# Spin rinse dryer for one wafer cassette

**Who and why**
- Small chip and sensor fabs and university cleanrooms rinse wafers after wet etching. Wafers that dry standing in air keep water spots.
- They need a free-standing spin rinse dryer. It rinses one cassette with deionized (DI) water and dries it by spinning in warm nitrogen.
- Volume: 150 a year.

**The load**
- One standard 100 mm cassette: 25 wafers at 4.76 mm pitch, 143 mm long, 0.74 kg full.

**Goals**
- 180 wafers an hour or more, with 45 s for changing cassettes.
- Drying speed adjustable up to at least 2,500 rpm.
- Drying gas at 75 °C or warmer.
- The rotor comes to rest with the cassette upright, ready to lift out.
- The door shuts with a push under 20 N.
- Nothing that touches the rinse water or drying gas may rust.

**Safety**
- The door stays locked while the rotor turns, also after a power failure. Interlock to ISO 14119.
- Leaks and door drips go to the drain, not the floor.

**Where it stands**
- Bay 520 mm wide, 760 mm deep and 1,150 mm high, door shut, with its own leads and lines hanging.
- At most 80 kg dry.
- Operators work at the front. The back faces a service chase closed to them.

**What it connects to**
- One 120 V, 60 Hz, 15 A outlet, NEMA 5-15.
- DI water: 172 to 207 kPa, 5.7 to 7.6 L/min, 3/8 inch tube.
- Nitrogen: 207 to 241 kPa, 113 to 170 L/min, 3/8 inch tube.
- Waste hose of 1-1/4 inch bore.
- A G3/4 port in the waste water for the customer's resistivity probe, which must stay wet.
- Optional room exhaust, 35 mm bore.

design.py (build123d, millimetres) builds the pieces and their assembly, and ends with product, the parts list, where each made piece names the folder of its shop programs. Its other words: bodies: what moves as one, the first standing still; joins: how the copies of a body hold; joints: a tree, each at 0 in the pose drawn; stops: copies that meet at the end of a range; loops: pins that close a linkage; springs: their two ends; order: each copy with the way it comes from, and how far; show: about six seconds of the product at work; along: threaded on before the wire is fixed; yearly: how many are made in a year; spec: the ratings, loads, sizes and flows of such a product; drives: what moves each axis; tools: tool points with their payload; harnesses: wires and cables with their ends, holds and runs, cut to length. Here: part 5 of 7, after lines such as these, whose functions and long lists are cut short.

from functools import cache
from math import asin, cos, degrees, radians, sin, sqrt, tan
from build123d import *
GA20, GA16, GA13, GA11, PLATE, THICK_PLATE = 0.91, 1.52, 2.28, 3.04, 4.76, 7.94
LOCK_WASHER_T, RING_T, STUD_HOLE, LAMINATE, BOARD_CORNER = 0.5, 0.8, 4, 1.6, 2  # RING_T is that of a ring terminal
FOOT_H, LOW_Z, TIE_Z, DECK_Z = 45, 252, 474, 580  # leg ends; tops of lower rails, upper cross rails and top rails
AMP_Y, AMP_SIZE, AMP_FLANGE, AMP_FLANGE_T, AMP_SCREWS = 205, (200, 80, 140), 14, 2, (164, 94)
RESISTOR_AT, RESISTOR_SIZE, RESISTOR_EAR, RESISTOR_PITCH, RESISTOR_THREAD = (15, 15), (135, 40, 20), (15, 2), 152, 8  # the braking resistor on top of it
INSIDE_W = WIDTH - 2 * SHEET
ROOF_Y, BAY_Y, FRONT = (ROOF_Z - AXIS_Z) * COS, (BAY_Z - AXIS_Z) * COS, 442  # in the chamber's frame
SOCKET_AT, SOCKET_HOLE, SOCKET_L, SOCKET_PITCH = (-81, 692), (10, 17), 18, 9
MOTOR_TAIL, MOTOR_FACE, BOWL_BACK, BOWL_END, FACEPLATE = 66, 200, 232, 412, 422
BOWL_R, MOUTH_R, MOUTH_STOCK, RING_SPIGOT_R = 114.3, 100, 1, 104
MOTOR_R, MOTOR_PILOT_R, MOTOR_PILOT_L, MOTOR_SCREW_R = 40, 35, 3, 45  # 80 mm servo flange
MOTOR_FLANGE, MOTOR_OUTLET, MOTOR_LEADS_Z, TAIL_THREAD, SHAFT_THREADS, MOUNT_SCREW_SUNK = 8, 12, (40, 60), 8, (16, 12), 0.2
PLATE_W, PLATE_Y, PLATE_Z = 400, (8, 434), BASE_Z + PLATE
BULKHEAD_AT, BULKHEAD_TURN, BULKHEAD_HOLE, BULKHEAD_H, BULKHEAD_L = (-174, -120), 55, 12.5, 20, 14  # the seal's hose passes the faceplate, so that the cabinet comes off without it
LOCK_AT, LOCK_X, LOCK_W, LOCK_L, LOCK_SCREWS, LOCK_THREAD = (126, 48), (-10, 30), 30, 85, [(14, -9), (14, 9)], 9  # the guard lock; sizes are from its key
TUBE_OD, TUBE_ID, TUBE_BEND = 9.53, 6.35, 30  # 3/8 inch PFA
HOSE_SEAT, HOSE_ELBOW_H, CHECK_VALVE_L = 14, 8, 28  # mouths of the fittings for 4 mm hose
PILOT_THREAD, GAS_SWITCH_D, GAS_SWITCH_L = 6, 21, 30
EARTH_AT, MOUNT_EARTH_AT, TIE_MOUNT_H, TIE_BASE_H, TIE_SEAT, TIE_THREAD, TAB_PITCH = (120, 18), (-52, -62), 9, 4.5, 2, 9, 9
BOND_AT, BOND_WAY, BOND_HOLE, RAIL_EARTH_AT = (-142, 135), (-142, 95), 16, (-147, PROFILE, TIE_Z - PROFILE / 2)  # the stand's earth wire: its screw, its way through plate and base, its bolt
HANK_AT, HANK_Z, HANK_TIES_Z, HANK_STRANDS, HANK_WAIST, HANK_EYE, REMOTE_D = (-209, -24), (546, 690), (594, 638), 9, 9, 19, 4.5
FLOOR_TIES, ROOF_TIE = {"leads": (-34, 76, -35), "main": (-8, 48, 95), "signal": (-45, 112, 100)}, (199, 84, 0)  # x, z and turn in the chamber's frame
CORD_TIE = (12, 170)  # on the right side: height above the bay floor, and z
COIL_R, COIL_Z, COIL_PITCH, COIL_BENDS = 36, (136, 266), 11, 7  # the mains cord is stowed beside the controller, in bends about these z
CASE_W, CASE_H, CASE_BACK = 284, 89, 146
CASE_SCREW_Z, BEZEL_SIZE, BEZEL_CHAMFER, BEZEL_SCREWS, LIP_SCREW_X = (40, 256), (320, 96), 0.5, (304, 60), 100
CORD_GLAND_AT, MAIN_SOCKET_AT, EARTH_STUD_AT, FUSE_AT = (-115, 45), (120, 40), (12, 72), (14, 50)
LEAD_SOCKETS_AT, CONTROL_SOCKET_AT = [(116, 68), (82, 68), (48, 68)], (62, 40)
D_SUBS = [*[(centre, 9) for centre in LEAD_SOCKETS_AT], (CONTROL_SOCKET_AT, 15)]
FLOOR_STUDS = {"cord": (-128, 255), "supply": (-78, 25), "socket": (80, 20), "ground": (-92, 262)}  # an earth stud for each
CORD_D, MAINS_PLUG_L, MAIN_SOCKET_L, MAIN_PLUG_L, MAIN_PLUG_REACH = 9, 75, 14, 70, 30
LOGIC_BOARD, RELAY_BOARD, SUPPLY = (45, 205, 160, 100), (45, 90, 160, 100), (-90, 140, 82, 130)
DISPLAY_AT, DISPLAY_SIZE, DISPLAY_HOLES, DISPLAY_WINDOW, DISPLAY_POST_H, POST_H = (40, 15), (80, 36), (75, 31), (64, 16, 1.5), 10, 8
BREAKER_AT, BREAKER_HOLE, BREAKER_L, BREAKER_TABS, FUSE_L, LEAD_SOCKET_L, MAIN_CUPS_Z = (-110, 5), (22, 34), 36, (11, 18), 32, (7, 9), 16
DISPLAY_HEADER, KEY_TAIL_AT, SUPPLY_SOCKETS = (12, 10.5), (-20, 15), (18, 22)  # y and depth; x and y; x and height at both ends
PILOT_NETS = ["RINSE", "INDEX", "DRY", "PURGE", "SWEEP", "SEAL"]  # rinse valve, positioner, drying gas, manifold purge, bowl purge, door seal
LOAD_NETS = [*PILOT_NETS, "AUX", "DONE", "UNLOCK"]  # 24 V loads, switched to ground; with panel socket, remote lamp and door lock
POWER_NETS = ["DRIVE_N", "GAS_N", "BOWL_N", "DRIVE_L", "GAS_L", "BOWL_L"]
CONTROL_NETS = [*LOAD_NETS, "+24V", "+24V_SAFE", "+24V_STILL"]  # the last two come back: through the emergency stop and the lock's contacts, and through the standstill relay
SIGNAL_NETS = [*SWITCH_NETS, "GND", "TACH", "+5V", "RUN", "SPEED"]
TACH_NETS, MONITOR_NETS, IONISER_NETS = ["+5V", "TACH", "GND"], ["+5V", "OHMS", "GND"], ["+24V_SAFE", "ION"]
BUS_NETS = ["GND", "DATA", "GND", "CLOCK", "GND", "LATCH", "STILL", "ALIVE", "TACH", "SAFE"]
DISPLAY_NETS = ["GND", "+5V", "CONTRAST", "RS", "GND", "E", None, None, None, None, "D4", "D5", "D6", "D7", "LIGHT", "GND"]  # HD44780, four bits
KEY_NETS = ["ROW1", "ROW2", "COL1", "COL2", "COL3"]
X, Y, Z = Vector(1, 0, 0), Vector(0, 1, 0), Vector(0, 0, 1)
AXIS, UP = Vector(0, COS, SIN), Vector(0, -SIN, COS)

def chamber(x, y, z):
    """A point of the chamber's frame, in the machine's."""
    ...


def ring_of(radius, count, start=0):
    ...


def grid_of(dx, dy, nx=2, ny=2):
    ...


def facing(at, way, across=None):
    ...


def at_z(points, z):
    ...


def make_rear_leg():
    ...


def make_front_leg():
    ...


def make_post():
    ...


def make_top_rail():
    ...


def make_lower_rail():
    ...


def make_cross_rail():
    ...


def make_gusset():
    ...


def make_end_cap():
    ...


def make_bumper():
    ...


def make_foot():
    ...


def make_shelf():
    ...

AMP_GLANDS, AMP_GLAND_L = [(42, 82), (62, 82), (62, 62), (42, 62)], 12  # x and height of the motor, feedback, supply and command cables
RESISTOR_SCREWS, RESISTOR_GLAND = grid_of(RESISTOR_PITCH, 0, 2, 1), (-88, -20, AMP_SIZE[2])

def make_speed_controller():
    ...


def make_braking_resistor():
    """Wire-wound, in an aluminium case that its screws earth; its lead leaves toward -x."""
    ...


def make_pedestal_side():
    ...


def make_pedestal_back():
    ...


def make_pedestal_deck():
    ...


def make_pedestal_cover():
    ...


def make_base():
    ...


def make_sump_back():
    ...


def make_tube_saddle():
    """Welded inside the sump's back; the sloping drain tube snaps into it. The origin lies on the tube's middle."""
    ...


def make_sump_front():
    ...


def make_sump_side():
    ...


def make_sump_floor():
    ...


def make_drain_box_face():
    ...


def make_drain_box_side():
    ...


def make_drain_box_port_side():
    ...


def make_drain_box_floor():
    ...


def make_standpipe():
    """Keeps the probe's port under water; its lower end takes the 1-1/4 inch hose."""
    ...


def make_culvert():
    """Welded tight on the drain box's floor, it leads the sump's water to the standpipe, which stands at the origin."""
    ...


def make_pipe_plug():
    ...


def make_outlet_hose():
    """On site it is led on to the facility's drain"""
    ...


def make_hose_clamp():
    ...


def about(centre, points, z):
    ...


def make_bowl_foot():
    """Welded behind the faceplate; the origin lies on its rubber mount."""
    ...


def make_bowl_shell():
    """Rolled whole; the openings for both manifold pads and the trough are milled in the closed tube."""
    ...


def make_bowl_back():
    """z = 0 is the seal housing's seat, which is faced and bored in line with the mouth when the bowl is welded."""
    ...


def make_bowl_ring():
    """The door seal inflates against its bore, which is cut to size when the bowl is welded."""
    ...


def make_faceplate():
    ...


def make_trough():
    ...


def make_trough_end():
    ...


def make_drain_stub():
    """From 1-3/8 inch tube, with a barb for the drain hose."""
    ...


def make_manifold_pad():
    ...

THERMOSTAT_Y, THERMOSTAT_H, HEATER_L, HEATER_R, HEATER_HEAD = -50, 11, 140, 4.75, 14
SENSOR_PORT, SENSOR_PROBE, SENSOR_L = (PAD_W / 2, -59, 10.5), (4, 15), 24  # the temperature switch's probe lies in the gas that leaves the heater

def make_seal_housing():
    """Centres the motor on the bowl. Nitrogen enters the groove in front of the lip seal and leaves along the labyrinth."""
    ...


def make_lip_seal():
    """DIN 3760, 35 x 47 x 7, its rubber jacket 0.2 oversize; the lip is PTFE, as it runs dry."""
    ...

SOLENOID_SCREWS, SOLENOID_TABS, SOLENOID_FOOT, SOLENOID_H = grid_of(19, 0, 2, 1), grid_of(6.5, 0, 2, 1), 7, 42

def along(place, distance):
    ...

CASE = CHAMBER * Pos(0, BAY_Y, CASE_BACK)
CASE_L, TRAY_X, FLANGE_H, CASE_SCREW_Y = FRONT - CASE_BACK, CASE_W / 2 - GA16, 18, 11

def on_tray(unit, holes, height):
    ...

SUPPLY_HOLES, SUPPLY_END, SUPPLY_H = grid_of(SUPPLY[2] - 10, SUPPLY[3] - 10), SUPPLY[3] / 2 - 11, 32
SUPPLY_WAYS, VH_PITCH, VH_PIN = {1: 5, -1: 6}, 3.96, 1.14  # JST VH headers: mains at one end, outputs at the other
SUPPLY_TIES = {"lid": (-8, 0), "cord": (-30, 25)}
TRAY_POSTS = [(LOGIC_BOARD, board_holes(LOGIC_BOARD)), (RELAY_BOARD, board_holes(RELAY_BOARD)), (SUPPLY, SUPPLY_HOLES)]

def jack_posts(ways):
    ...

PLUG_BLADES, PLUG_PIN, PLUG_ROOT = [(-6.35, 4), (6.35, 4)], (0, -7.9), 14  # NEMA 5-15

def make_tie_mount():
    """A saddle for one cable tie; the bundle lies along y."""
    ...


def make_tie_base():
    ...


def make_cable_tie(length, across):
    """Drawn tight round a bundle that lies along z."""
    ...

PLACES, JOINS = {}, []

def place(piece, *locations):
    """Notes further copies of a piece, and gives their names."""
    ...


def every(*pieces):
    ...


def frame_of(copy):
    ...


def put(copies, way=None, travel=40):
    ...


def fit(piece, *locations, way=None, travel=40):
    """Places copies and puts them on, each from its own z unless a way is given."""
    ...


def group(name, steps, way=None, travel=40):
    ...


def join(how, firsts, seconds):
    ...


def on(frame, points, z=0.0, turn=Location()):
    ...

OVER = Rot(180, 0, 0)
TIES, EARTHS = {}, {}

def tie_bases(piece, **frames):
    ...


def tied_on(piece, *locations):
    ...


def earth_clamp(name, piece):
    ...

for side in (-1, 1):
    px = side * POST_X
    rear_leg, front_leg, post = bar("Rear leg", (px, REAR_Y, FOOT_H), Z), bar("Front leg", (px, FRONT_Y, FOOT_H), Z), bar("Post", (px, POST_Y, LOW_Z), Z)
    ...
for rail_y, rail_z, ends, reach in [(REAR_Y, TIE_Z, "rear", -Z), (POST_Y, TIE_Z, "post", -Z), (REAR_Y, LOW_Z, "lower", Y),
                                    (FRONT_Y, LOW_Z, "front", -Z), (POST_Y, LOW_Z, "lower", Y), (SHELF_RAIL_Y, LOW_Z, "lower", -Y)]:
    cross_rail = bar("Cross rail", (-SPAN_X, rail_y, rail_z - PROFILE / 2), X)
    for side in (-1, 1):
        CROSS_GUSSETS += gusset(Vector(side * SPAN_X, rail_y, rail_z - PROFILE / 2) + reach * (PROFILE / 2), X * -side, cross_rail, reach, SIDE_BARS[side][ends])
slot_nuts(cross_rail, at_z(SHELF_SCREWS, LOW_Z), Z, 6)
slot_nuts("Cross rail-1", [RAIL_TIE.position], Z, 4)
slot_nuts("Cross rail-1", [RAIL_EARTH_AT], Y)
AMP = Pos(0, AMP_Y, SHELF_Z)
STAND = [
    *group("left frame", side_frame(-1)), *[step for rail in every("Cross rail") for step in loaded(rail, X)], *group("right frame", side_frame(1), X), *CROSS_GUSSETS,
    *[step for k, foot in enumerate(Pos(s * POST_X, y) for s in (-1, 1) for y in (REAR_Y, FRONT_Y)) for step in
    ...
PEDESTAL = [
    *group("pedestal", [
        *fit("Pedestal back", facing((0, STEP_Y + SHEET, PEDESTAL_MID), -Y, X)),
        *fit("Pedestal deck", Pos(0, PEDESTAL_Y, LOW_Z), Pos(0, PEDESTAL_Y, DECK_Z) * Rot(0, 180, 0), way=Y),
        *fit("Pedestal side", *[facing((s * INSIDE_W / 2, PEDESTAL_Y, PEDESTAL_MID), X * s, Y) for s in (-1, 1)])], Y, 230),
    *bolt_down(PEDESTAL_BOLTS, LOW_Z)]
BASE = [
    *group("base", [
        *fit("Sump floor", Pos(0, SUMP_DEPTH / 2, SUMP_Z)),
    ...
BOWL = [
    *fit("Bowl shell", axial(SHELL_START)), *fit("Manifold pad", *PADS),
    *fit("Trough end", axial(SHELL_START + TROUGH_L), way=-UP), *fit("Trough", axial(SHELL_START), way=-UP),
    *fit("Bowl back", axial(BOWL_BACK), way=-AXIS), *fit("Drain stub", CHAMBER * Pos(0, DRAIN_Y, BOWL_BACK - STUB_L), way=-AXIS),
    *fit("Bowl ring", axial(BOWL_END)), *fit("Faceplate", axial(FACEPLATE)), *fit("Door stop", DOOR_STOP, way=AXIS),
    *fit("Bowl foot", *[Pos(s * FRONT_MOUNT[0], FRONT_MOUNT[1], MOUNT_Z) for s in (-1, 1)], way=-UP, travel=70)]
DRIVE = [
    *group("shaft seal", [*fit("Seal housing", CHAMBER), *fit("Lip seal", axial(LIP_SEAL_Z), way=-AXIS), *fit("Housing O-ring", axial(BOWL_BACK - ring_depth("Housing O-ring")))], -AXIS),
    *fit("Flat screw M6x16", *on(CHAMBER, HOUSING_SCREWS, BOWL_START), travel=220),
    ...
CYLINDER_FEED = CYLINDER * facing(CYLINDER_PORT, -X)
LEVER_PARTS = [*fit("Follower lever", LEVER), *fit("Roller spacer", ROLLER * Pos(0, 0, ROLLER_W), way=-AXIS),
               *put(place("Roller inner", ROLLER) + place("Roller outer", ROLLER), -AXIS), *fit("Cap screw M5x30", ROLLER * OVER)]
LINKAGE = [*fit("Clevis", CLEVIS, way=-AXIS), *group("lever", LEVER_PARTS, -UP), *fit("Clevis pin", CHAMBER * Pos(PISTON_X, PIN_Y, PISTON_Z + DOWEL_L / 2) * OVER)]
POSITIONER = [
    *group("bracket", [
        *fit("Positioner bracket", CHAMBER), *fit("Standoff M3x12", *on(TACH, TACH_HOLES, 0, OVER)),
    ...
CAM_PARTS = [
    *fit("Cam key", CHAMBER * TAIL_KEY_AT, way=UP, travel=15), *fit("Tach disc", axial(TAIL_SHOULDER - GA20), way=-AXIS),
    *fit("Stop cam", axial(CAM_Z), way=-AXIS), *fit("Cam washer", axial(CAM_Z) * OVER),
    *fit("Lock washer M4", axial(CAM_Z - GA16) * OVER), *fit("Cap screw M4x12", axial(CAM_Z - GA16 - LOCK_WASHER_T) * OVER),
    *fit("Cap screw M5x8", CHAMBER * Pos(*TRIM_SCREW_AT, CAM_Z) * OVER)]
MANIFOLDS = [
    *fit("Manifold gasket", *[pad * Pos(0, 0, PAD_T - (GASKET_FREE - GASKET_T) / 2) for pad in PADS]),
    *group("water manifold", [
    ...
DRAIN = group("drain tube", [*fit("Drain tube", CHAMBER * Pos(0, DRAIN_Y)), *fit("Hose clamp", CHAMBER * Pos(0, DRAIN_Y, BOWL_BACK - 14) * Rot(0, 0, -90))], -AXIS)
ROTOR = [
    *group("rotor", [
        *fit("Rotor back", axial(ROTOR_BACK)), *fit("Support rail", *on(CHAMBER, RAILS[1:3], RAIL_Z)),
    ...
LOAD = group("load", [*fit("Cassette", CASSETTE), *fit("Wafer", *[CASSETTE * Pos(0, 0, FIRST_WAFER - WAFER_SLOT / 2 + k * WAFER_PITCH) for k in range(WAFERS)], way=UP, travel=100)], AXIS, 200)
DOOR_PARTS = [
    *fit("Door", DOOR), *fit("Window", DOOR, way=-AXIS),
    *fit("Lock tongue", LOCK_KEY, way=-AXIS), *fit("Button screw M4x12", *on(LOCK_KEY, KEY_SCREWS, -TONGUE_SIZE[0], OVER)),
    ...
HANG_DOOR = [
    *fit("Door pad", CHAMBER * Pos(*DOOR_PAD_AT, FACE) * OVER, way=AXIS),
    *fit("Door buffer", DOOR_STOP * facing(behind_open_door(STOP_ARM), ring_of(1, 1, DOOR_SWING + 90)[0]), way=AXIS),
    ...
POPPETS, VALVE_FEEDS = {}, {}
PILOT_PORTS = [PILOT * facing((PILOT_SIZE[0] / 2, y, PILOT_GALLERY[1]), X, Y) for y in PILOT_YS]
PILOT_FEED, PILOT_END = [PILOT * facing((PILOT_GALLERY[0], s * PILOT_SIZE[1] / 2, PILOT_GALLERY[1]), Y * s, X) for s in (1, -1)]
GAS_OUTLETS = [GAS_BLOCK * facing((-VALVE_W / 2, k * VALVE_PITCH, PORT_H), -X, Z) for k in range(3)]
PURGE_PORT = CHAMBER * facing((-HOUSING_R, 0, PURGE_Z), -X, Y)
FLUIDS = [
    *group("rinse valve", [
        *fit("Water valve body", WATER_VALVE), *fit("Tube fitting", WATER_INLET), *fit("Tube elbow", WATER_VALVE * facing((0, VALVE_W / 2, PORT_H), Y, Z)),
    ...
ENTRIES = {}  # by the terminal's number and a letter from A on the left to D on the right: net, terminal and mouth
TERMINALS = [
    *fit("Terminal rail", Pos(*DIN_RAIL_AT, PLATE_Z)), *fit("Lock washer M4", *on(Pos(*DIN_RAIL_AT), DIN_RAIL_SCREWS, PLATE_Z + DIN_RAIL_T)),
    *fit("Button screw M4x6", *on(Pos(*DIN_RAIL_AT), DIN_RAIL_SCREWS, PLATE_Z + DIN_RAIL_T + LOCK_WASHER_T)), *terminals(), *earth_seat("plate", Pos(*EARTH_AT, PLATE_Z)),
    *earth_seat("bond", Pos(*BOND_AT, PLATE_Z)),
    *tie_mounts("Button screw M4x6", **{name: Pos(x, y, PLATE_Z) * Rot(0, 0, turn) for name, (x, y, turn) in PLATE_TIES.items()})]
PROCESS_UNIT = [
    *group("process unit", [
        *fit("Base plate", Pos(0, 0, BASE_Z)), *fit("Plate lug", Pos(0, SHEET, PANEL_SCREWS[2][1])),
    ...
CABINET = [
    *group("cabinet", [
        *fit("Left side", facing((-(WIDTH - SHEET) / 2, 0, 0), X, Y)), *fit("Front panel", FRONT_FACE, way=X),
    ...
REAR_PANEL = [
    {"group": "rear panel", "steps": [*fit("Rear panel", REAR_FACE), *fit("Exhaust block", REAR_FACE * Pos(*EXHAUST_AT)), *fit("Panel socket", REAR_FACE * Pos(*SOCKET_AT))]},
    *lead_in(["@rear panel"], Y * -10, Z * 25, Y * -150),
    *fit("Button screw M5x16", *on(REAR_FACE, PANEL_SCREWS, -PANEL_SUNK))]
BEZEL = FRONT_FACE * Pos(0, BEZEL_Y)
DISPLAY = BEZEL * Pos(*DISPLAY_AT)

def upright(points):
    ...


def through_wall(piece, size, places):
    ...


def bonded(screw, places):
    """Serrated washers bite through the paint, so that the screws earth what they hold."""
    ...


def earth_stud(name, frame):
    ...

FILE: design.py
CONTROLLER = [
    *group("controller", [
        *fit("Controller tray", CASE), *fit("Standoff M3x8", *[p for unit, holes in TRAY_POSTS for p in upright(on_tray(unit, holes, 0))]),
        *fit("Clinch nut M3", *[CASE * facing((s * (TRAY_X - GA16), CASE_SCREW_Y, z), X * -s) for s in (-1, 1) for z in CASE_SCREW_Z],
             *[CASE * facing((s * LIP_SCREW_X, CASE_SCREW_Y, CASE_L - GA16), -Z) for s in (-1, 1)], travel=5),
        *through_wall("Cord gland", 16, [CORD_GLAND_AT]), *through_wall("Main socket", 20, [MAIN_SOCKET_AT]), *through_wall("Fuse holder", 12, [FUSE_AT]),
        *fit("Lead socket", *on(CASE, LEAD_SOCKETS_AT, 0, OVER)), *fit("Control socket", *on(CASE, [CONTROL_SOCKET_AT], 0, OVER)),
        *fit("Nut M3", *[p for centre, ways in D_SUBS for p in on(CASE * Pos(*centre), jack_posts(ways), GA16)]),
        *earth_stud("case", CASE * Pos(*EARTH_STUD_AT, GA16) * OVER), *[step for name, (x, z) in FLOOR_STUDS.items() for step in earth_stud(name, *upright([(x, 0, z)]))],
        *[step for name, (unit, _) in zip(("Logic board", "Relay board", "Power supply"), TRAY_POSTS) for step in fit(name, *upright(on_tray(unit, [(0, 0)], POST_H)), travel=100)],
        *fit("Button screw M3x6", *[p for unit, holes in TRAY_POSTS for p in upright(on_tray(unit, holes, POST_H + LAMINATE))]),
        *tie_bases("Tie base", **dict(zip(SUPPLY_TIES, upright(on_tray(SUPPLY, SUPPLY_TIES.values(), POST_H + SUPPLY_H))))),
        *group("bezel", [
            *fit("Bezel", BEZEL), *fit("Standoff M3x10", *on(DISPLAY, grid_of(*DISPLAY_HOLES), GA11, OVER)), *fit("Display", DISPLAY * Pos(0, 0, GA11 - DISPLAY_POST_H), way=-AXIS),
            *fit("Button screw M3x6", *on(DISPLAY, grid_of(*DISPLAY_HOLES), GA11 - DISPLAY_POST_H - LAMINATE, OVER)),
            *fit("Keypad", BEZEL * Pos(0, 0, GA11)), *fit("Breaker", BEZEL * Pos(*BREAKER_AT, GA11))], AXIS, 50),
        *bonded("Button screw M3x8", on(BEZEL, [(s * LIP_SCREW_X, CASE_SCREW_Y - CASE_H / 2) for s in (-1, 1)], GA11)),
        *[step for name in ("case", *FLOOR_STUDS) for step in earth_clamp(name, "Nut M4")], *fit("Controller cover", CASE, way=UP, travel=100),
        *bonded("Button screw M3x6", [CASE * facing((s * CASE_W / 2, CASE_SCREW_Y, z), X * s) for s in (-1, 1) for z in CASE_SCREW_Z])], AXIS, 340),
    *fit("Button screw M4x14", *on(BEZEL, grid_of(*BEZEL_SCREWS), GA11)), *earth_clamp("plate", "Button screw M4x6"),
    *fit("Main plug", CASE * facing((*MAIN_SOCKET_AT, -MAIN_SOCKET_L), -Z, (-3, -1, 0)), travel=130)]
join("press", every("Standoff M3x8", "Clinch nut M3", "Earth stud"), every("Controller tray"))
join("press", every("Standoff M3x10"), every("Bezel"))
join("snap", every("Breaker"), every("Bezel"))
join("glue", every("Keypad"), every("Bezel"))
join("glue", every("Tie base"), every("Power supply"))


def copies_in(steps):
    return [copy for step in steps for copy in (copies_in(step["steps"]) if "steps" in step else step["put"]) if copy[0] != "@"]


# ---------------------------------------------------------------- cables and pilot hoses

# Supply, 120 V 15 A: mains cord with a ground-fault interrupter in its plug, 16 A breaker, relay board. 5 V 2 A and 24 V 1.4 A: power supply, behind the 2 A fuse.
# Mains shares no plug and no cable with 5 V or 24 V, whose ground is earthed at the power supply.
# Motor, 373 W: speed controller, by the screened motor and feedback cables. Its supply, 4.2 A: relay K1 and a 6.3 A fuse, by the main and drive supply cables.
# Run contact and 0 to 5 V speed command: logic board, by the screened signal and command cables.
# Gas heater, 3.1 A, through its pressure switch, 130 C cut-out and 85 C temperature switch: relay K2 and a 4 A fuse, by the main cable and heater loom.
# Two blankets, 4.8 A: relay K3 and a 6.3 A fuse, by the main cable and heater loom.
# Six solenoid pilots, 24 V 2 W, panel socket and remote lamp: transistors on the relay board, by the control cable, base loom and remote lead.
# Door lock, 24 V 4 W: locked by its spring, so also without power or gas. Two channels, one at each end of its coil, must both find the rotor still:
# +24V_STILL comes through the speed controller's standstill relay, which closes only on valid, steady Hall signals, and the transistor on UNLOCK is held off while the tachometer gives pulses.
# The logic compares the two in every cycle; if they differ, it stops and keeps the door locked.
# Safety chain: +24V, emergency stop, +24V_STOP (positioner and bowl purge), the lock's shut-and-locked contacts, +24V_SAFE (relays, water, drying gas, manifold purge, ioniser).
# When it opens, K1, the run contact, heaters, water and gas all drop at once (stop category 0), and the door stays locked until the rotor is still.
# The speed controller's logic lives on +24V, and brakes with the rotor's own energy: 1,000 J from 3,000 rpm in 5.4 s at rated torque, 373 W at first, into the 68 ohm resistor (560 W at 195 V).
# The rotor is balanced for its full cassette and must not spin without it. Each cycle starts at 60 rpm, where an empty rotor's speed swings by 9 % within a turn; the logic then stops.
# Start, stop, the lock's door contact, supply pressure switch and tachometer: logic board, by the signal cable.
# Earth: cord to the controller's tray; on to the base plate by the earth wire and the main cable; to the chamber by the strap across its rubber mounts;
# to the gas manifold by the heater loom; to the stand by its own earth wire; to the controller's cover and bezel by their serrated washers.
MAINS_PLUG = facing((157, -26.75, 850.07), (0, -0.4, -0.92), X) * Rot(0, 0, 180)
MONITOR_PLUG, IONISER_PLUG = facing((74, -29, 680), (0.1, -0.6, -0.6)) * Rot(0, 0, 35), facing((80, -9, 684), (0.2, 0, -1), Y) * Rot(0, 0, 90)
# These plugs come on their leads; the order puts them last
PLUGS = [*put(place("Mains plug", MAINS_PLUG) + place("Plug blade", *on(MAINS_PLUG, PLUG_BLADES)) + place("Plug pin", MAINS_PLUG * Pos(*PLUG_PIN)), -Y),
         *fit("Ioniser plug", IONISER_PLUG, way=-Y), *fit("Monitor plug", MONITOR_PLUG, way=-Y)]
HANK_TIES, HANK_D = tied_on("Hank tie", *[Pos(*HANK_AT, z) * Rot(0, 0, -70) for z in HANK_TIES_Z]), 2 * HANK_WAIST + REMOTE_D + 0.4
UNCOVERED, CASE_OPEN, CONTROLLER_IN = every("Button screw M5x20")[-1], "@bezel", "@controller"  # the steps before cabinet, cover and rear panel go on

AMPS = {"L": 12.5, "N": 12.5, "PE": 0, "+24V": 1, "+24V_STOP": 0.6, "+24V_SAFE": 0.6, "UNLOCK": 0.17, **dict(zip(POWER_NETS, [4.2, 3.1, 4.8] * 2))}
COLOURS = {"L": "black", "N": "white", "PE": "green-yellow", "GND": "black", "+5V": "red", "+24V": "orange", "+24V_STOP": "violet", "+24V_SAFE": "yellow", "ION": "blue",
           **dict(zip(POWER_NETS, ["white"] * 3 + ["black"] * 3)), **dict.fromkeys(LOAD_NETS, "blue")}
# M23, for mains only: six contacts round the leading earth contact
MAIN_PINS = {net: pin for pin, net in enumerate([*POWER_NETS, "PE"], 1)}
MAIN_CONTACTS = dict(enumerate([*ring_of(5.5, 6, 90), (0, 0)], 1))


def case(x, y, z):
    """A point of the controller's frame, in the machine's."""
    return list((CASE * Pos(x, y, z)).position)


def near_bowl(x, y, z):
    return list(chamber(x, y, z))


def end(copy, by, place=Location(), distance=0.0, **more):
    """place lies in the copy's own frame: z is the way out, x the row of its pins."""
    mouth = Plane(frame_of(copy).location * place * Pos(0, 0, distance))
    return {"on": copy, "by": by, "at": list(mouth.origin), "out": list(mouth.z_dir), "row": list(mouth.x_dir), **more}


def board_end(board, reference, **more):
    return {"board": f"{board} board-1", "ref": reference, **more}


def entry(net, letter, which=0):
    return [name for name, (own, *_) in ENTRIES.items() if own == net and name.endswith(letter)][which]


def pinned_end(copy, by, pins, out, row, **more):
    middle = sum(pins.values(), Vector()) / len(pins)
    return {"on": copy, "by": by, "at": list(middle), "out": list(out), "row": list(row), "pins": {str(pin): list(at) for pin, at in pins.items()}, **more}


def terminal_end(entries):
    return pinned_end(ENTRIES[entries[0]][1], "ferrule", {name: ENTRIES[name][2] for name in entries}, Z, Y)


def pins_of(name, wires):
    return [pin for wire in wires for at, pin in (wire[1].split("."), wire[2].split(".")) if at == name]


def contact_end(nets):
    """Inside the controller, on the main socket's solder cups, each under a shrink sleeve."""
    return pinned_end("Main socket-1", "solder", {MAIN_PINS[net]: Vector(case(*about(MAIN_SOCKET_AT, [MAIN_CONTACTS[MAIN_PINS[net]]], MAIN_CUPS_Z)[0])) for net in nets}, AXIS, UP)


def socket_end(number):
    return end(f"Lead socket-{number}", "D-sub 9", distance=LEAD_SOCKET_L[0], keyed="blanked pin")


def fitting_end(place):
    copy = min(every("Pilot fitting", "Purge fitting", "Feed fitting", "Purge restrictor"), key=lambda name: (frame_of(name).origin - place.position).length)
    return end(copy, "fitting", distance=HOSE_SEAT)


def elbow_end(copy, height):
    return end(copy, "fitting", facing((HOSE_SEAT, 0, height), X))


def ring_end(name, out, size=4):
    return end(EARTHS[name], f"ring M{size}", distance=LOCK_WASHER_T, out=list(out), row=list(frame_of(EARTHS[name]).z_dir))


def ties(**bundles):
    """Cable ties on the mounts named, each round a bundle of the diameter given."""
    mounts = {name: (frame_of(TIES[name]), TIE_MOUNT_H if TIES[name] in every("Tie mount") else TIE_BASE_H) for name in bundles}
    return {name: {"tie": TIES[name], "at": list(along(mount.location, height + bundles[name] / 2)), "along": list(mount.y_dir)} for name, (mount, height) in mounts.items()}


def closed_later(holds):
    """These ties and ends are closed once the controller is in its bay."""
    return {name: {**hold, "after": CONTROLLER_IN} for name, hold in holds.items()}


def fork(at, way):
    return {"at": list(at), "along": list(way)}


def wire(net, first, last, size="AWG22", amps=None):
    own = net.split(">")[-1]
    return [net, first, last, f"{size} {COLOURS.get(own, 'black' if own.endswith('_L') else 'grey')}", AMPS.get(own, 0.1) if amps is None else amps]


def core(net, first, last, size=""):
    _, _, _, kind, amps = wire(net, first, last, size)
    return [net, str(first), str(last), kind.strip(), amps]


def straight(nets):
    return [core(net, k, k) for k, net in enumerate(nets, 1) if net]


def dressed(*stops, **cover):
    """Single wires that are bent by hand along the points, which give their length."""
    return {"via": [step for stop in stops for step in ([stop, 0] if isinstance(stop, str) else [list(stop)])][:-1], "dressed": True, **cover}


def link(name, first, last, via, after=None, cable=None, wires=(), **run):
    """One run from end a to end b; via gives its free length and the points that lead it."""
    return {"name": name, **({"after": after} if after else {}), "ends": {"a": first, "b": last}, "runs": [{"via": ["a", *via, "b"], **run}],
            "wires": list(wires), "cables": [{**cable, "from": "a", "to": "b"}] if cable else []}


def cable(kind, d, first, last, cores):
    return {"kind": kind, "d": d, "from": first, "to": last, "cores": cores}


def from_row(*entries):
    """Cores from these entries of the terminals to the pins of the far end, from 1 on."""
    return [core(ENTRIES[name][0], name, k) for k, name in enumerate(entries, 1)]


def row_end(cores):
    return terminal_end([pin for _, *pins, _, _ in cores for pin in pins if pin in ENTRIES])


def tab_end(copies, by, points, out):
    """A cable fans out to like points of several copies; they are numbered from 1 on."""
    places = [frame_of(copy).from_local_coords(point) for copy in copies for point in points]
    return pinned_end(copies[0], by, dict(enumerate(places, 1)), out, (places[1] - places[0]).normalized())


def socket_tail(name, board, reference, socket, kind, d, nets, via):
    return link(name, board_end(board, reference), end(socket, "solder", OVER, LEAD_SOCKET_L[1], pitch=1.4), via, CASE_OPEN,
                {"kind": kind, "d": d, "cores": straight(nets)}, dressed=True)


def hank():
    """The strands stand round the waist; each eye leads to a strand across it, and lies inside the last."""
    points = []
    for k in range(HANK_STRANDS):
        low, high, rise = HANK_Z[0] + (k - 1) // 2 * REMOTE_D, HANK_Z[1] - k // 2 * REMOTE_D, HANK_EYE * sin(radians(60))
        stations = [(HANK_EYE / 2, low), (HANK_EYE, low + rise), *[(HANK_WAIST, z) for z in HANK_TIES_Z], (HANK_EYE, high - rise), (HANK_EYE / 2, high)]
        points += [about(HANK_AT, ring_of(r, 1, k * 180 * (1 + 1 / HANK_STRANDS) - 90), z)[0] for r, z in stations[::(-1) ** k]]
    return [list(p) for p in points[2:-2]]


def cord_coil():
    """From the tie on the wall, each half turn lies further in."""
    wall, middle = TIE_BASE_H + (CORD_D - INSIDE_W) / 2, BAY_Y + CORD_TIE[0] + COIL_R
    return [near_bowl(wall + COIL_PITCH * turn / 360, middle - COIL_R * cos(radians(turn)), COIL_Z[1 - k % 2] + COIL_R * sin(radians(turn)))
            for k in range(COIL_BENDS) for turn in range(180 * k, 180 * k + 181, 45)]


# In the controller
CORD_WIRES = [wire("L", "jacket.1", "breaker.1", "AWG14"), wire("N", "jacket.2", "breaker.2", "AWG14"), wire("PE", "jacket.3", "stud.1", "AWG14")]
BREAKER_LINE, BREAKER_LOAD = [end("Breaker-1", "spade 6.3", Pos(0, y) * OVER, BREAKER_L, pitch=BREAKER_TABS[0]) for y in (BREAKER_TABS[1] / 2, -BREAKER_TABS[1] / 2)]
SUPPLY_IN, SUPPLY_OUT = [end("Power supply-1", f"JST VH {ways}", facing((SUPPLY_SOCKETS[0], s * SUPPLY_END, SUPPLY_SOCKETS[1]), Y * s, X)) for s, ways in SUPPLY_WAYS.items()]
CASE_WIRING = [
    {"name": "Mains cord", "after": CASE_OPEN,
     "ends": {"plug": end("Mains plug-1", "mould", OVER, MAINS_PLUG_L, drawn="Mains plug-1"), "jacket": {"by": "strip", "at": case(-120, POST_H + SUPPLY_H + TIE_BASE_H + CORD_D / 2, 150), "along": list(AXIS)},
              "breaker": BREAKER_LINE, "stud": ring_end("cord", -AXIS)},
     "holds": {"gland": {"by": "Cord gland-1", "at": case(*CORD_GLAND_AT, -9), "along": list(-AXIS)}, **ties(cord=CORD_D), **closed_later(ties(wall=CORD_D))},
     "runs": [["jacket", 35.2, "cord", 124.5, "gland", 225, [120, 50, 924], [155, 26, 908], [192, 55, 898], "wall", 1840, *cord_coil(), [157, 50, 958], "plug"],  # 2.1 m outside the gland
              dressed("jacket", "breaker"), dressed("jacket", case(-128, 47, 198), case(-128, 8, 220), "stud")],
     "wires": CORD_WIRES, "cables": [cable("black mains cord 3x2.1", CORD_D, "plug", "jacket", straight(["L", "N", "PE"]))]},
    {**link("Switched mains", BREAKER_LOAD, board_end("Relay", "J1"), [0, "lid", 0, case(-96, 47, 76), case(-60, 17, 66)], CASE_OPEN,
            wires=[wire("L", "a.1", "b.2", "AWG14"), wire("N", "a.2", "b.1", "AWG14")], dressed=True), "holds": ties(lid=7)},
    {"name": "Supply feed", "after": CASE_OPEN,
     "ends": {"board": board_end("Relay", "J2"), "fuse": end("Fuse holder-1", "solder", OVER, FUSE_L, pitch=6), "supply": SUPPLY_IN, "stud": ring_end("supply", AXIS)},
     "holds": {"fork": fork(case(-35, 55, 52), X)},
     "runs": [dressed("board", case(-12, 55, 66), "fork"), dressed("fuse", case(12, 52, 54), "fork"), ["fork", 75, case(-66, 42, 50), "supply"], dressed("supply", "stud")],
     "wires": [wire("L", "board.2", "fuse.1", "AWG16", 0.6), wire("SUPPLY_L", "fuse.2", "supply.5", "AWG18", 0.6), wire("N", "board.1", "supply.3", "AWG18", 0.6),
               wire("PE", "stud.1", "supply.1", "AWG18")]},
    {"name": "Low voltage", "after": CASE_OPEN,
     "ends": {"supply": SUPPLY_OUT, "logic": board_end("Logic", "J1", keyed="its length"), "relays": board_end("Relay", "J4", keyed="a red housing"), "stud": ring_end("ground", -AXIS)},
     "runs": [dressed("supply", case(-70, 24, 222), case(-48, 46, 229), case(-28, 46, 229), "logic", cover="twisted"),
              dressed("supply", case(-68, 24, 212), case(-42, 44, 205), case(-29, 46, 121), "relays", cover="twisted"), dressed("supply", case(-80, 24, 216), case(-92, 5, 234), "stud")],
     "wires": [wire("+5V_IN>+5V", "logic.1", "supply.1", "AWG20", 0.3), wire("GND", "logic.2", "supply.2", "AWG20", 0.3),
               wire("GND", "relays.2", "supply.4", "AWG20", 1.1), wire("+24V_IN>+24V", "relays.1", "supply.6", "AWG20", 1.1), wire("GND>PE", "supply.3", "stud.1", "AWG18")]},
    {"name": "Power tail", "after": CASE_OPEN, "ends": {"board": board_end("Relay", "J3"), "socket": contact_end([*POWER_NETS, "PE"]), "stud": ring_end("socket", -X)},
     "runs": [dressed("board", case(79, 54, 54), case(116, 46, 52), "socket"), dressed("stud", case(104, 4, 21), case(112, 26, 42), case(116, 40, 40), "socket")],
     "wires": [*[wire(f"N>{net}" if net.endswith("N") else net, f"board.{k}", f"socket.{MAIN_PINS[net]}", "AWG18") for k, net in enumerate(POWER_NETS, 1)],
               wire("PE", "stud.1", f"socket.{MAIN_PINS['PE']}", "AWG18")]},
    socket_tail("Control tail", "Relay", "J6", "Control socket-1", "grey control cable 12x0.14", 6, CONTROL_NETS, [0, case(-2, 62, 91), case(56, 42, 78), case(62, 40, 45)]),
    socket_tail("Monitor tail", "Logic", "J6", "Lead socket-1", "grey screened signal cable 3x0.14", 4, MONITOR_NETS, [0, case(106, 68, 158)]),
    socket_tail("Ioniser tail", "Relay", "J7", "Lead socket-2", "grey signal cable 2x0.14", 3.5, IONISER_NETS, [0, case(26, 40, 94), case(70, 62, 88), case(82, 68, 45)]),
    socket_tail("Signal tail", "Logic", "J5", "Lead socket-3", "grey signal cable 9x0.14", 5.2, SIGNAL_NETS, [0, case(67, 70, 158)]),
    link("Relay ribbon", board_end("Logic", "J2", exit=list(-AXIS)), board_end("Relay", "J5", exit=list(AXIS)), [33], CASE_OPEN, {"kind": "ribbon 10-way", "cores": straight(BUS_NETS)}),
    link("Display ribbon", board_end("Logic", "J3", exit=list(AXIS)), end("Display-1", "IDC 16", facing((0, DISPLAY_HEADER[0], -DISPLAY_HEADER[1]), -Z, -X), exit=list(-UP)),
         [75], CASE_OPEN, {"kind": "ribbon 16-way", "cores": straight(DISPLAY_NETS)}),
    link("Keypad tail", board_end("Logic", "J4"), end("Keypad-1", "lead", Pos(*KEY_TAIL_AT) * OVER), [90], CASE_OPEN, {"kind": "ribbon 5-way", "cores": straight(KEY_NETS)})]

# From the controller to the terminals, and what hangs outside
MAIN_CORES, CONTROL_CORES, SIGNAL_CORES = [[core(net, k, entry(net, "C")) for k, net in enumerate(nets, 1)] for nets in (MAIN_PINS, CONTROL_NETS, SIGNAL_NETS)]
REMOTE_CORES = from_row(entry("+24V", "D"), entry("DONE", "D"))
DRIVE_CORES = from_row(*[entry(net, "D") for net in ("DRIVE_L", "DRIVE_N", "PE")])
COMMAND_CORES = from_row(*[entry(net, "D", -1) for net in ("SPEED", "RUN", "GND", "+24V_STILL", "+24V")], entry("GND", "C", -1))  # the last two feed its logic
CABLES = [
    {"name": "Drive", "after": UNCOVERED,
     "ends": {**{name: end("Motor case-1", "lead", facing((-MOTOR_R - MOTOR_OUTLET, 0, MOTOR_TAIL + z), -X)) for name, z in zip(("motor", "hall"), MOTOR_LEADS_Z)},
              "row": row_end(DRIVE_CORES), "command": row_end(COMMAND_CORES),
              **{f"amp{k}": end("Speed controller-1", "lead", facing((x, -AMP_SIZE[1] / 2 - AMP_GLAND_L, z), -Y)) for k, (x, z) in enumerate(AMP_GLANDS)}},
     "holds": {**ties(slot=15, rail=15), "fork": fork((28, 58, 269), (-1, -0.25, -0.2))},
     "runs": [["motor", 225, [135, 105, 700], [175, 75, 640], "slot"], ["hall", 245, [140, 122, 700], [180, 85, 642], "slot"],
              ["row", 180, [140, 120, 682], [170, 70, 640], "slot"], ["command", 172, [140, 98, 678], [168, 60, 634], "slot"],
              {"via": ["slot", 446, [145, -30, 606], [110, -75, 580], [70, -105, 540], [45, -112, 490], [45, -98, 455], [70, -74, 445], [110, -40, 468], "rail", 496,
                       [165, 90, 484], [180, 150, 466], [226, 195, 425], [228, 200, 385], [202, 165, 340], [170, 139, 315], [125, 122, 285], [84, 98, 268], "fork"],
               "cover": "white ties"},
              *[["fork", length, [8, 82, 278], f"amp{k}"] for k, length in enumerate((150, 162, 150, 140))]],
     "cables": [{"kind": "grey screened motor cable", "d": 7, "from": "motor", "to": "amp0", "amps": 4}, {"kind": "grey screened feedback cable", "d": 6, "from": "hall", "to": "amp1", "amps": 0.1},
                cable("grey drive supply cable 3x0.75", 6, "row", "amp2", DRIVE_CORES), cable("grey screened command cable 6x0.14", 5, "command", "amp3", COMMAND_CORES)]},
    link("Resistor lead", end("Braking resistor-1", "lead", facing((-RESISTOR_SIZE[0] / 2, 0, RESISTOR_SIZE[2] / 2), -X)), end("Speed controller-1", "lead", Pos(RESISTOR_GLAND), AMP_GLAND_L),
         [115, *[list((AMP * Pos(p)).position) for p in ((-82, 18, 158), (-88, 0, 185))]], UNCOVERED, {"kind": "white PTFE cable 2x0.75", "d": 4, "amps": 2.4}),
    # Its open end lies on the roof, for the facility's end-of-cycle lamp
    {"name": "Remote lead", "after": CONTROLLER_IN,
     "ends": {"row": row_end(REMOTE_CORES), "tip": {"by": "open", "at": list(chamber(ROOF_TIE[0], ROOF_Y + TIE_BASE_H + REMOTE_D / 2, ROOF_TIE[1] + 30)), "out": list(-AXIS)}},
     "holds": {**ties(roof=REMOTE_D), "hank": {"by": "Hank tie-1", **fork(hank()[0], Z)}, "riser": {"by": "Hank tie-2", **fork(hank()[-1], Z)}},
     "runs": [["row", 577, [135, 58, 684], [170, 25, 686], [175, -5, 676], [167, -32, 640], [108, -78, 597], [13, -104, 558], [-66, -104, 550], [-150, -70, 535], [-200, -38, 545], "hank"],
              dressed("hank", *hank()[1:-1], "riser", (-212, -5, 720), (-204, -8, 979), "roof", "tip")],
     "cables": [cable("grey signal cable 2x0.5", REMOTE_D, "row", "tip", REMOTE_CORES)]},
    {"name": "Option leads",
     "ends": {"monitor": socket_end(1), "ioniser": socket_end(2), **{name: end(f"{piece}-1", "lead", OVER, drawn=f"{piece}-1") for name, piece in (("probe", "Monitor plug"), ("bar", "Ioniser plug"))}},
     "holds": {**ties(leads=7.5), "fork": fork((81, -12, 790), -Z), "sleeve1": fork((76, -13, 720), -Z), "sleeve2": fork((79, -8, 727), -Z)},
     "runs": [["monitor", 210, [-90, 36, 944], [-20, 54, 915], "leads"], ["ioniser", 175, [-56, 42, 944], [0, 58, 912], "leads"], dressed("leads", (64, -8, 878), (81, -12, 838), "fork", cover="white ties"),
              dressed("fork", "sleeve1"), dressed("fork", "sleeve2"), dressed("sleeve1", "probe", cover="shrink"), dressed("sleeve2", "bar", cover="shrink")],
     "cables": [cable("grey signal cable 3x0.25", 4.5, "monitor", "probe", straight(MONITOR_NETS)), cable("grey signal cable 2x0.25", 4, "ioniser", "bar", straight(IONISER_NETS))]},
    {"name": "Signal and control cables, and earth", "after": CASE_OPEN,
     "ends": {"plug": socket_end(3), "control": end("Control socket-1", "D-sub 15", distance=LEAD_SOCKET_L[0]), "case": ring_end("case", -X),
              **closed_later({"row": row_end(SIGNAL_CORES), "loads": row_end(CONTROL_CORES), "plate": ring_end("plate", -X)})},
     "holds": {**closed_later(ties(signal=11)), "fork": fork((104, 84, 740), -Z)},
     "runs": [["plug", 190, [-50, 25, 940], [-40, 40, 905], "signal"], ["control", 165, [-58, 34, 918], [-24, 36, 906], [0, 66, 900], "signal"], ["case", 148, [-46, 92, 935], "signal"],
              {"via": ["signal", 215, [100, 86, 898], [110, 84, 860], "fork"], "cover": "ties"}, ["fork", 105, "row"], ["fork", 110, "loads"], dressed("fork", (84, 30, 690), (84, 18, 610), "plate")],
     "wires": [wire("PE", "case.1", "plate.1", "AWG14")],
     "cables": [cable("grey screened signal cable 9x0.14", 5.4, "plug", "row", SIGNAL_CORES), cable("grey control cable 12x0.14", 6, "control", "loads", CONTROL_CORES)]},
    {**link("Main cable", end("Main plug-1", "M23 7", facing((MAIN_PLUG_REACH, 0, MAIN_PLUG_L), X), drawn="Main plug-1"), row_end(MAIN_CORES),
            [103, "main", 380, [60, 26, 900], [100, 52, 912], [124, 76, 892], [126, 84, 850]], "Main plug-1", {"kind": "black power cable 7x1.5", "d": 11, "cores": MAIN_CORES}),
     "holds": ties(main=11)}]

# Looms of the process unit and cabinet
HOT_WIRE = "AWG18 PTFE"
HEATER_WIRES = [wire("GAS_L", f"row.{entry('GAS_L', 'A')}", "pressure.1", HOT_WIRE), wire("FLOW_L", "pressure.2", "cutout.1", HOT_WIRE, AMPS["GAS_L"]),
                wire("LIMIT_L", "cutout.2", "sensor.1", HOT_WIRE, AMPS["GAS_L"]), wire("HEATER_L", "sensor.2", "heater.1", HOT_WIRE, AMPS["GAS_L"]),
                wire("GAS_N", "heater.2", f"row.{entry('GAS_N', 'A')}", HOT_WIRE), wire("PE", f"row.{entry('PE', 'B')}", "earth.1", HOT_WIRE)]
BLANKET_CORES = [[[*own, amps / 2] for *own, amps in from_row(entry("BOWL_L", letter), entry("BOWL_N", letter))] for letter in "AB"]
GAS_SWITCH_CORES = from_row(entry("GAS_OK", "D"), entry("GND", "D"))
PILOT_FEEDS = [entry("+24V_SAFE", "A"), entry("+24V_STOP", "C"), entry("+24V_SAFE", "A", 1), entry("+24V_SAFE", "B"), entry("+24V_STOP", "D"), entry("+24V", "A")]
LOCK_ENTRIES = [entry("+24V_STILL", "A"), entry("UNLOCK", "A"), entry("+24V_STOP", "A"), entry("+24V_SAFE", "B", 1), entry("DOOR", "A"), entry("GND", "A")]  # solenoid, safety contacts, door contact
BUTTON_ENTRIES = [entry("+24V", "B", 1), entry("+24V_STOP", "B"), entry("STOP", "B"), entry("GND", "B"), entry("START", "B"), entry("GND", "B", 1)]
BUTTON_CORES = [core(ENTRIES[name][0], k, pin) for k, (name, pin) in enumerate(zip(BUTTON_ENTRIES, (1, 2, 1, 2, 3, 4)), 1)]
BASE_CABLES = [cable(f"grey {kind}", d, f"{name} row", name, cores) for name, kind, d, cores in (
    ("solenoids", "control cable 12x0.14", 6, [[*own, 0.1] for *own, _ in from_row(*[name for feed, net in zip(PILOT_FEEDS, PILOT_NETS) for name in (feed, entry(net, "A"))])]),
    ("door", "control cable 6x0.25", 5.6, from_row(*LOCK_ENTRIES)),
    ("buttons", "control cable 6x0.25", 5.6, from_row(*BUTTON_ENTRIES)),
    ("aux", "signal cable 2x0.25", 4.2, from_row(entry("+24V", "A", 1), entry("AUX", "A"))),
    ("tach", "screened signal cable 3x0.14", 4, from_row(*[entry(net, "A", -1) for net in TACH_NETS])))]
BUTTON_PLUG = {"by": "Micro-Fit 2x3", "at": [-180, 36, 730], "row": [1, 0, 0], "after": "@cabinet"}
BUTTON_TERMINALS, BUTTON_OUT = [(7.1, 7.1, z) for z in (-33.5, -26.5)], (UP - X * 0.3).normalized()
LOOMS = [
    {"name": "Heater loom", "after": UNCOVERED,
     "ends": {"row": terminal_end([*pins_of("row", HEATER_WIRES), *[pin for cores in BLANKET_CORES for _, pin, *_ in cores]]), "heater": end("Cartridge heater-1", "lead", distance=HEATER_HEAD),
              "pressure": end("Pressure switch-1", "flag", facing((0, 3, GAS_SWITCH_L + 4), Y, X), pitch=TAB_PITCH), "cutout": end("Thermostat-1", "flag", facing((0, 3, THERMOSTAT_H + 4), Y, X), pitch=TAB_PITCH),
              "sensor": end("Temperature switch-1", "lead", distance=SENSOR_L), "earth": ring_end("manifold", -AXIS),
              **{f"blanket{k}": end(f"Blanket heater-{k}", "lead", facing((-BOWL_R - 5, 0, 8), -Z, Y)) for k in (1, 2)}},
     "holds": {**ties(near=8, top=4, over=4), "fork": fork(near_bowl(-58, 85, 196), UP)},
     "runs": [{"via": ["row", 95, "near"], "cover": "ties"}, dressed("near", "fork"), ["near", 149, near_bowl(-75, 18, 180), near_bowl(-112, -5, 185), "blanket1"],
              ["near", 104, near_bowl(-50, 36, 189), "top", 104, near_bowl(50, 36, 189), "over", 148, near_bowl(75, -48, 184), near_bowl(112, -34, 192), "blanket2"],
              dressed("fork", near_bowl(-70, 122, 200), "heater"), dressed("fork", near_bowl(-30, 148, 228), "pressure"), dressed("fork", near_bowl(-87, 152, 228), "cutout"),
              dressed("fork", near_bowl(-20, 128, 226), near_bowl(0, 134, 260), near_bowl(-6, 150, 384), "sensor"), dressed("fork", near_bowl(-76, 142, 232), near_bowl(-81, 141, 255), "earth")],
     "wires": HEATER_WIRES, "cables": [cable("white PTFE cable 2x0.75", 4, "row", f"blanket{k}", cores) for k, cores in enumerate(BLANKET_CORES, 1)]},
    link("Earth strap", terminal_end([entry("PE", "A")]), ring_end("chamber", -X), [140, [52, 126, 668], [26, 165, 658], [24, 196, 664]], UNCOVERED,
         wires=[wire("PE", f"a.{entry('PE', 'A')}", "b.1", "AWG14 flex")]),
    link("Stand earth", ring_end("bond", -Y), {**ring_end("stand", Z, 8), "on": "Button screw M8x12-1"},
         [0, *[[*BOND_WAY, z] for z in (PLATE_Z + 4, DECK_Z - 15)], list(Vector(RAIL_EARTH_AT) + (0, 6, 40))], UNCOVERED, wires=[wire("PE", "a.1", "b.1", "AWG14")], dressed=True),
    link("Gas switch lead", row_end(GAS_SWITCH_CORES), end("Pressure switch-2", "spade 4.8", distance=GAS_SWITCH_L, pitch=TAB_PITCH), [150, [135, 74, 670], [172, 64, 650]], UNCOVERED,
         {"kind": "grey signal cable 2x0.25", "d": 4.2, "cores": GAS_SWITCH_CORES}),

    {"name": "Base loom", "after": UNCOVERED,
     "ends": {**{each["from"]: row_end(each["cores"]) for each in BASE_CABLES}, "tach": board_end("Tach", "J1"), "door": end("Door lock-1", "lead", Pos(sum(LOCK_X) / 2, 0) * OVER, LOCK_L),
              "aux": end("Panel socket-1", "spade 2.8", facing((0, 0, -SOCKET_L), -Z, Y), pitch=SOCKET_PITCH), "buttons": {**BUTTON_PLUG, "out": [0, 0, -1], "mates": "Button loom.plug"},
              "solenoids": tab_end(every("Solenoid"), "spade 2.8", at_z(SOLENOID_TABS, SOLENOID_H), Z)},
     "holds": ties(row=14, far=10, rear=10, pilots=10, face=5.6),
     "runs": [*[[each["from"], length, "row"] for each, length in zip(BASE_CABLES, (185, 135, 145, 115, 140))],
              {"via": ["row", 124, "far", 133, "pilots"], "cover": "ties"}, {"via": ["row", 120, "rear"], "cover": "ties"},
              ["row", 130, "tach"], ["rear", 135, "aux"], ["rear", 148, "buttons"],
              ["pilots", 270, [-118, 335, 660], [-150, 340, 750], "solenoids"], ["pilots", 170, [-125, 360, 660], "face", 240, near_bowl(132, -22, 385), near_bowl(136, -16, 315), near_bowl(136, 18, 288), "door"]],
     "cables": BASE_CABLES},
    {"name": "Button loom", "after": "Grommet-1",
     "ends": {"plug": {**BUTTON_PLUG, "out": [0, 0, 1], "mates": "Base loom.buttons"}, "emergency": tab_end(every("Emergency stop"), "ferrule", BUTTON_TERMINALS, BUTTON_OUT),
              "buttons": tab_end(every("Stop button", "Start button"), "ferrule", BUTTON_TERMINALS, BUTTON_OUT)},
     "holds": ties(panel=4.8, bay1=8, bay2=8, bay3=8),
     "runs": [{"via": ["plug", 145, "bay3"], "cover": "ties"}, dressed("bay3", "bay2", "bay1", cover="ties"), ["bay1", 105, "emergency"],
              dressed("bay1", near_bowl(192, 152, 360), near_bowl(192, 84, 416), "panel"), ["panel", 149, "buttons"]],
     "cables": [cable("grey control cable 2x0.25", 4.2, "plug", "emergency", BUTTON_CORES[:2]), cable("grey control cable 4x0.25", 4.8, "plug", "buttons", BUTTON_CORES[2:])]}]

# Pilot and purge hoses
PILOT_HOSE, PURGE_HOSE = {"kind": "yellow PU hose 4x2.5", "d": 4}, {"kind": "white PFA hose 4x2.5", "d": 4}
FAR_PILOTS = {"dry": fitting_end(VALVE_FEEDS["dry valve"]), "purge": fitting_end(VALVE_FEEDS["manifold purge valve"]), "sweep": fitting_end(VALVE_FEEDS["bowl purge valve"]),
              "seal": end("Bulkhead elbow-1", "fitting", OVER, BULKHEAD_L)}
HOSES = [
    link("Pilot feed", fitting_end(PLACES["Feed fitting"][0]), fitting_end(PILOT_FEED), [415, [168, 420, 611], [135, 432, 607], [0, 440, 607], [-150, 444, 608], [-178, 438, 610]], UNCOVERED, PILOT_HOSE),
    link("Rinse pilot", fitting_end(PILOT_PORTS[0]), fitting_end(VALVE_FEEDS["rinse valve"]), [120, [-132, 292, 615], [-120, 268, 630], [-114, 236, 642]], UNCOVERED, PILOT_HOSE),
    link("Positioner hose", fitting_end(PILOT_PORTS[1]), fitting_end(CYLINDER_FEED),
         [602, [-120, 305, 609], [-118, 250, 608], [-125, 195, 615], [-125, 150, 680], [-100, 125, 770], [-20, 90, 800], [62, 70, 828], [87, 48, 835]], UNCOVERED, PILOT_HOSE),
    {"name": "Gas hoses", "after": UNCOVERED,
     "ends": {**FAR_PILOTS, **{f"port{k}": fitting_end(port) for k, port in enumerate(PILOT_PORTS[2:], 3)}, "outlet": fitting_end(GAS_OUTLETS[2]), "bowl": fitting_end(PURGE_PORT)},
     "holds": ties(left=10, right=10, valves=7),
     "runs": [["port3", 115, "left"], ["port4", 105, "left"], ["port5", 100, "left"], ["port6", 100, "left"], {"via": ["left", 130, "right"], "cover": "ties"},
              ["right", 140, "valves", 145, [125, 208, 630], [165, 196, 644], "dry"], ["right", 135, [100, 340, 630], [118, 306, 642], "purge"],
              ["right", 100, [112, 356, 638], "sweep"], ["right", 150, [110, 380, 630], [160, 386, 642], "seal"], ["outlet", 105, "valves", 158, [108, 228, 660], [98, 220, 715], "bowl"]],
     "cables": [*[{**PILOT_HOSE, "from": f"port{k}", "to": name} for k, name in enumerate(FAR_PILOTS, 3)], {**PURGE_HOSE, "from": "outlet", "to": "bowl"}]},
    link("Door loop", elbow_end("Bulkhead elbow-1", BULKHEAD_H), elbow_end("Pilot elbow-1", HOSE_ELBOW_H), [132, near_bowl(-122, -66, 460)], UNCOVERED, PILOT_HOSE),
    link("Manifold purge", fitting_end(GAS_OUTLETS[1]), end("Check valve-1", "fitting", distance=CHECK_VALVE_L),
         [455, [122, 296, 620], [118, 272, 655], [126, 235, 720], [110, 200, 790], [40, 175, 842], [-45, 165, 840]], UNCOVERED, PURGE_HOSE)]


def copies(piece, shape):
    return [location * shape for location in PLACES[piece]]


if __name__ == "__main__":
    assembly = Compound(children=[
        *copies("Rear leg", make_rear_leg()),  # Rear leg
        *copies("Front leg", make_front_leg()),  # Front leg
        *copies("Post", make_post()),  # Post
        *copies("Lower rail", make_lower_rail()),  # Lower rail
        *copies("Top rail", make_top_rail()),  # Top rail
        *copies("Gusset", make_gusset()),  # Gusset
        *copies("Cross rail", make_cross_rail()),  # Cross rail
        *copies("Foot", make_foot()),  # Foot
        *copies("End cap", make_end_cap()),  # End cap
        *copies("Bumper", make_bumper()),  # Bumper
        *copies("Tie mount", make_tie_mount()),  # Tie mount
        *copies("Tie base", make_tie_base()),  # Tie base
        *copies("Weld-on tie base", make_tie_base()),  # Weld-on tie base
        *copies("Line tie", make_cable_tie(2 * TUBE_OD, TUBE_OD)),  # Line tie
        *copies("Hank tie", make_cable_tie(HANK_D + 1, HANK_D)),  # Hank tie
        *copies("Shelf", make_shelf()),  # Shelf
        *copies("Speed controller", make_speed_controller()),  # Speed controller
        *copies("Braking resistor", make_braking_resistor()),  # Braking resistor
        *copies("Pedestal back", make_pedestal_back()),  # Pedestal back
        *copies("Pedestal deck", make_pedestal_deck()),  # Pedestal deck
        *copies("Pedestal side", make_pedestal_side()),  # Pedestal side
        *copies("Sump floor", make_sump_floor()),  # Sump floor
        *copies("Sump side", make_sump_side()),  # Sump side
        *copies("Sump back", make_sump_back()),  # Sump back
        *copies("Sump front", make_sump_front()),  # Sump front
        *copies("Base", make_base()),  # Base
        *copies("Drain box floor", make_drain_box_floor()),  # Drain box floor
        *copies("Standpipe", make_standpipe()),  # Standpipe
        *copies("Culvert", make_culvert()),  # Culvert
        *copies("Tube saddle", make_tube_saddle()),  # Tube saddle
        *copies("Drain box side", make_drain_box_side()),  # Drain box side
        *copies("Drain box port side", make_drain_box_port_side()),  # Drain box port side
        *copies("Drain box face", make_drain_box_face()),  # Drain box face
        *copies("Pipe plug", make_pipe_plug()),  # Pipe plug
        *copies("Pedestal cover", make_pedestal_cover()),  # Pedestal cover
        *copies("Outlet hose", make_outlet_hose()),  # Outlet hose
        *copies("Hose clamp", make_hose_clamp()),  # Hose clamp
        *copies("Bowl shell", make_bowl_shell()),  # Bowl shell
        *copies("Manifold pad", make_manifold_pad()),  # Manifold pad
        *copies("Trough end", make_trough_end()),  # Trough end
        *copies("Trough", make_trough()),  # Trough
        *copies("Bowl back", make_bowl_back()),  # Bowl back
        *copies("Drain stub", make_drain_stub()),  # Drain stub
        *copies("Bowl ring", make_bowl_ring()),  # Bowl ring
        *copies("Faceplate", make_faceplate()),  # Faceplate
        *copies("Bowl foot", make_bowl_foot()),  # Bowl foot
        *copies("Seal housing", make_seal_housing()),  # Seal housing
        *copies("Lip seal", make_lip_seal()),  # Lip seal
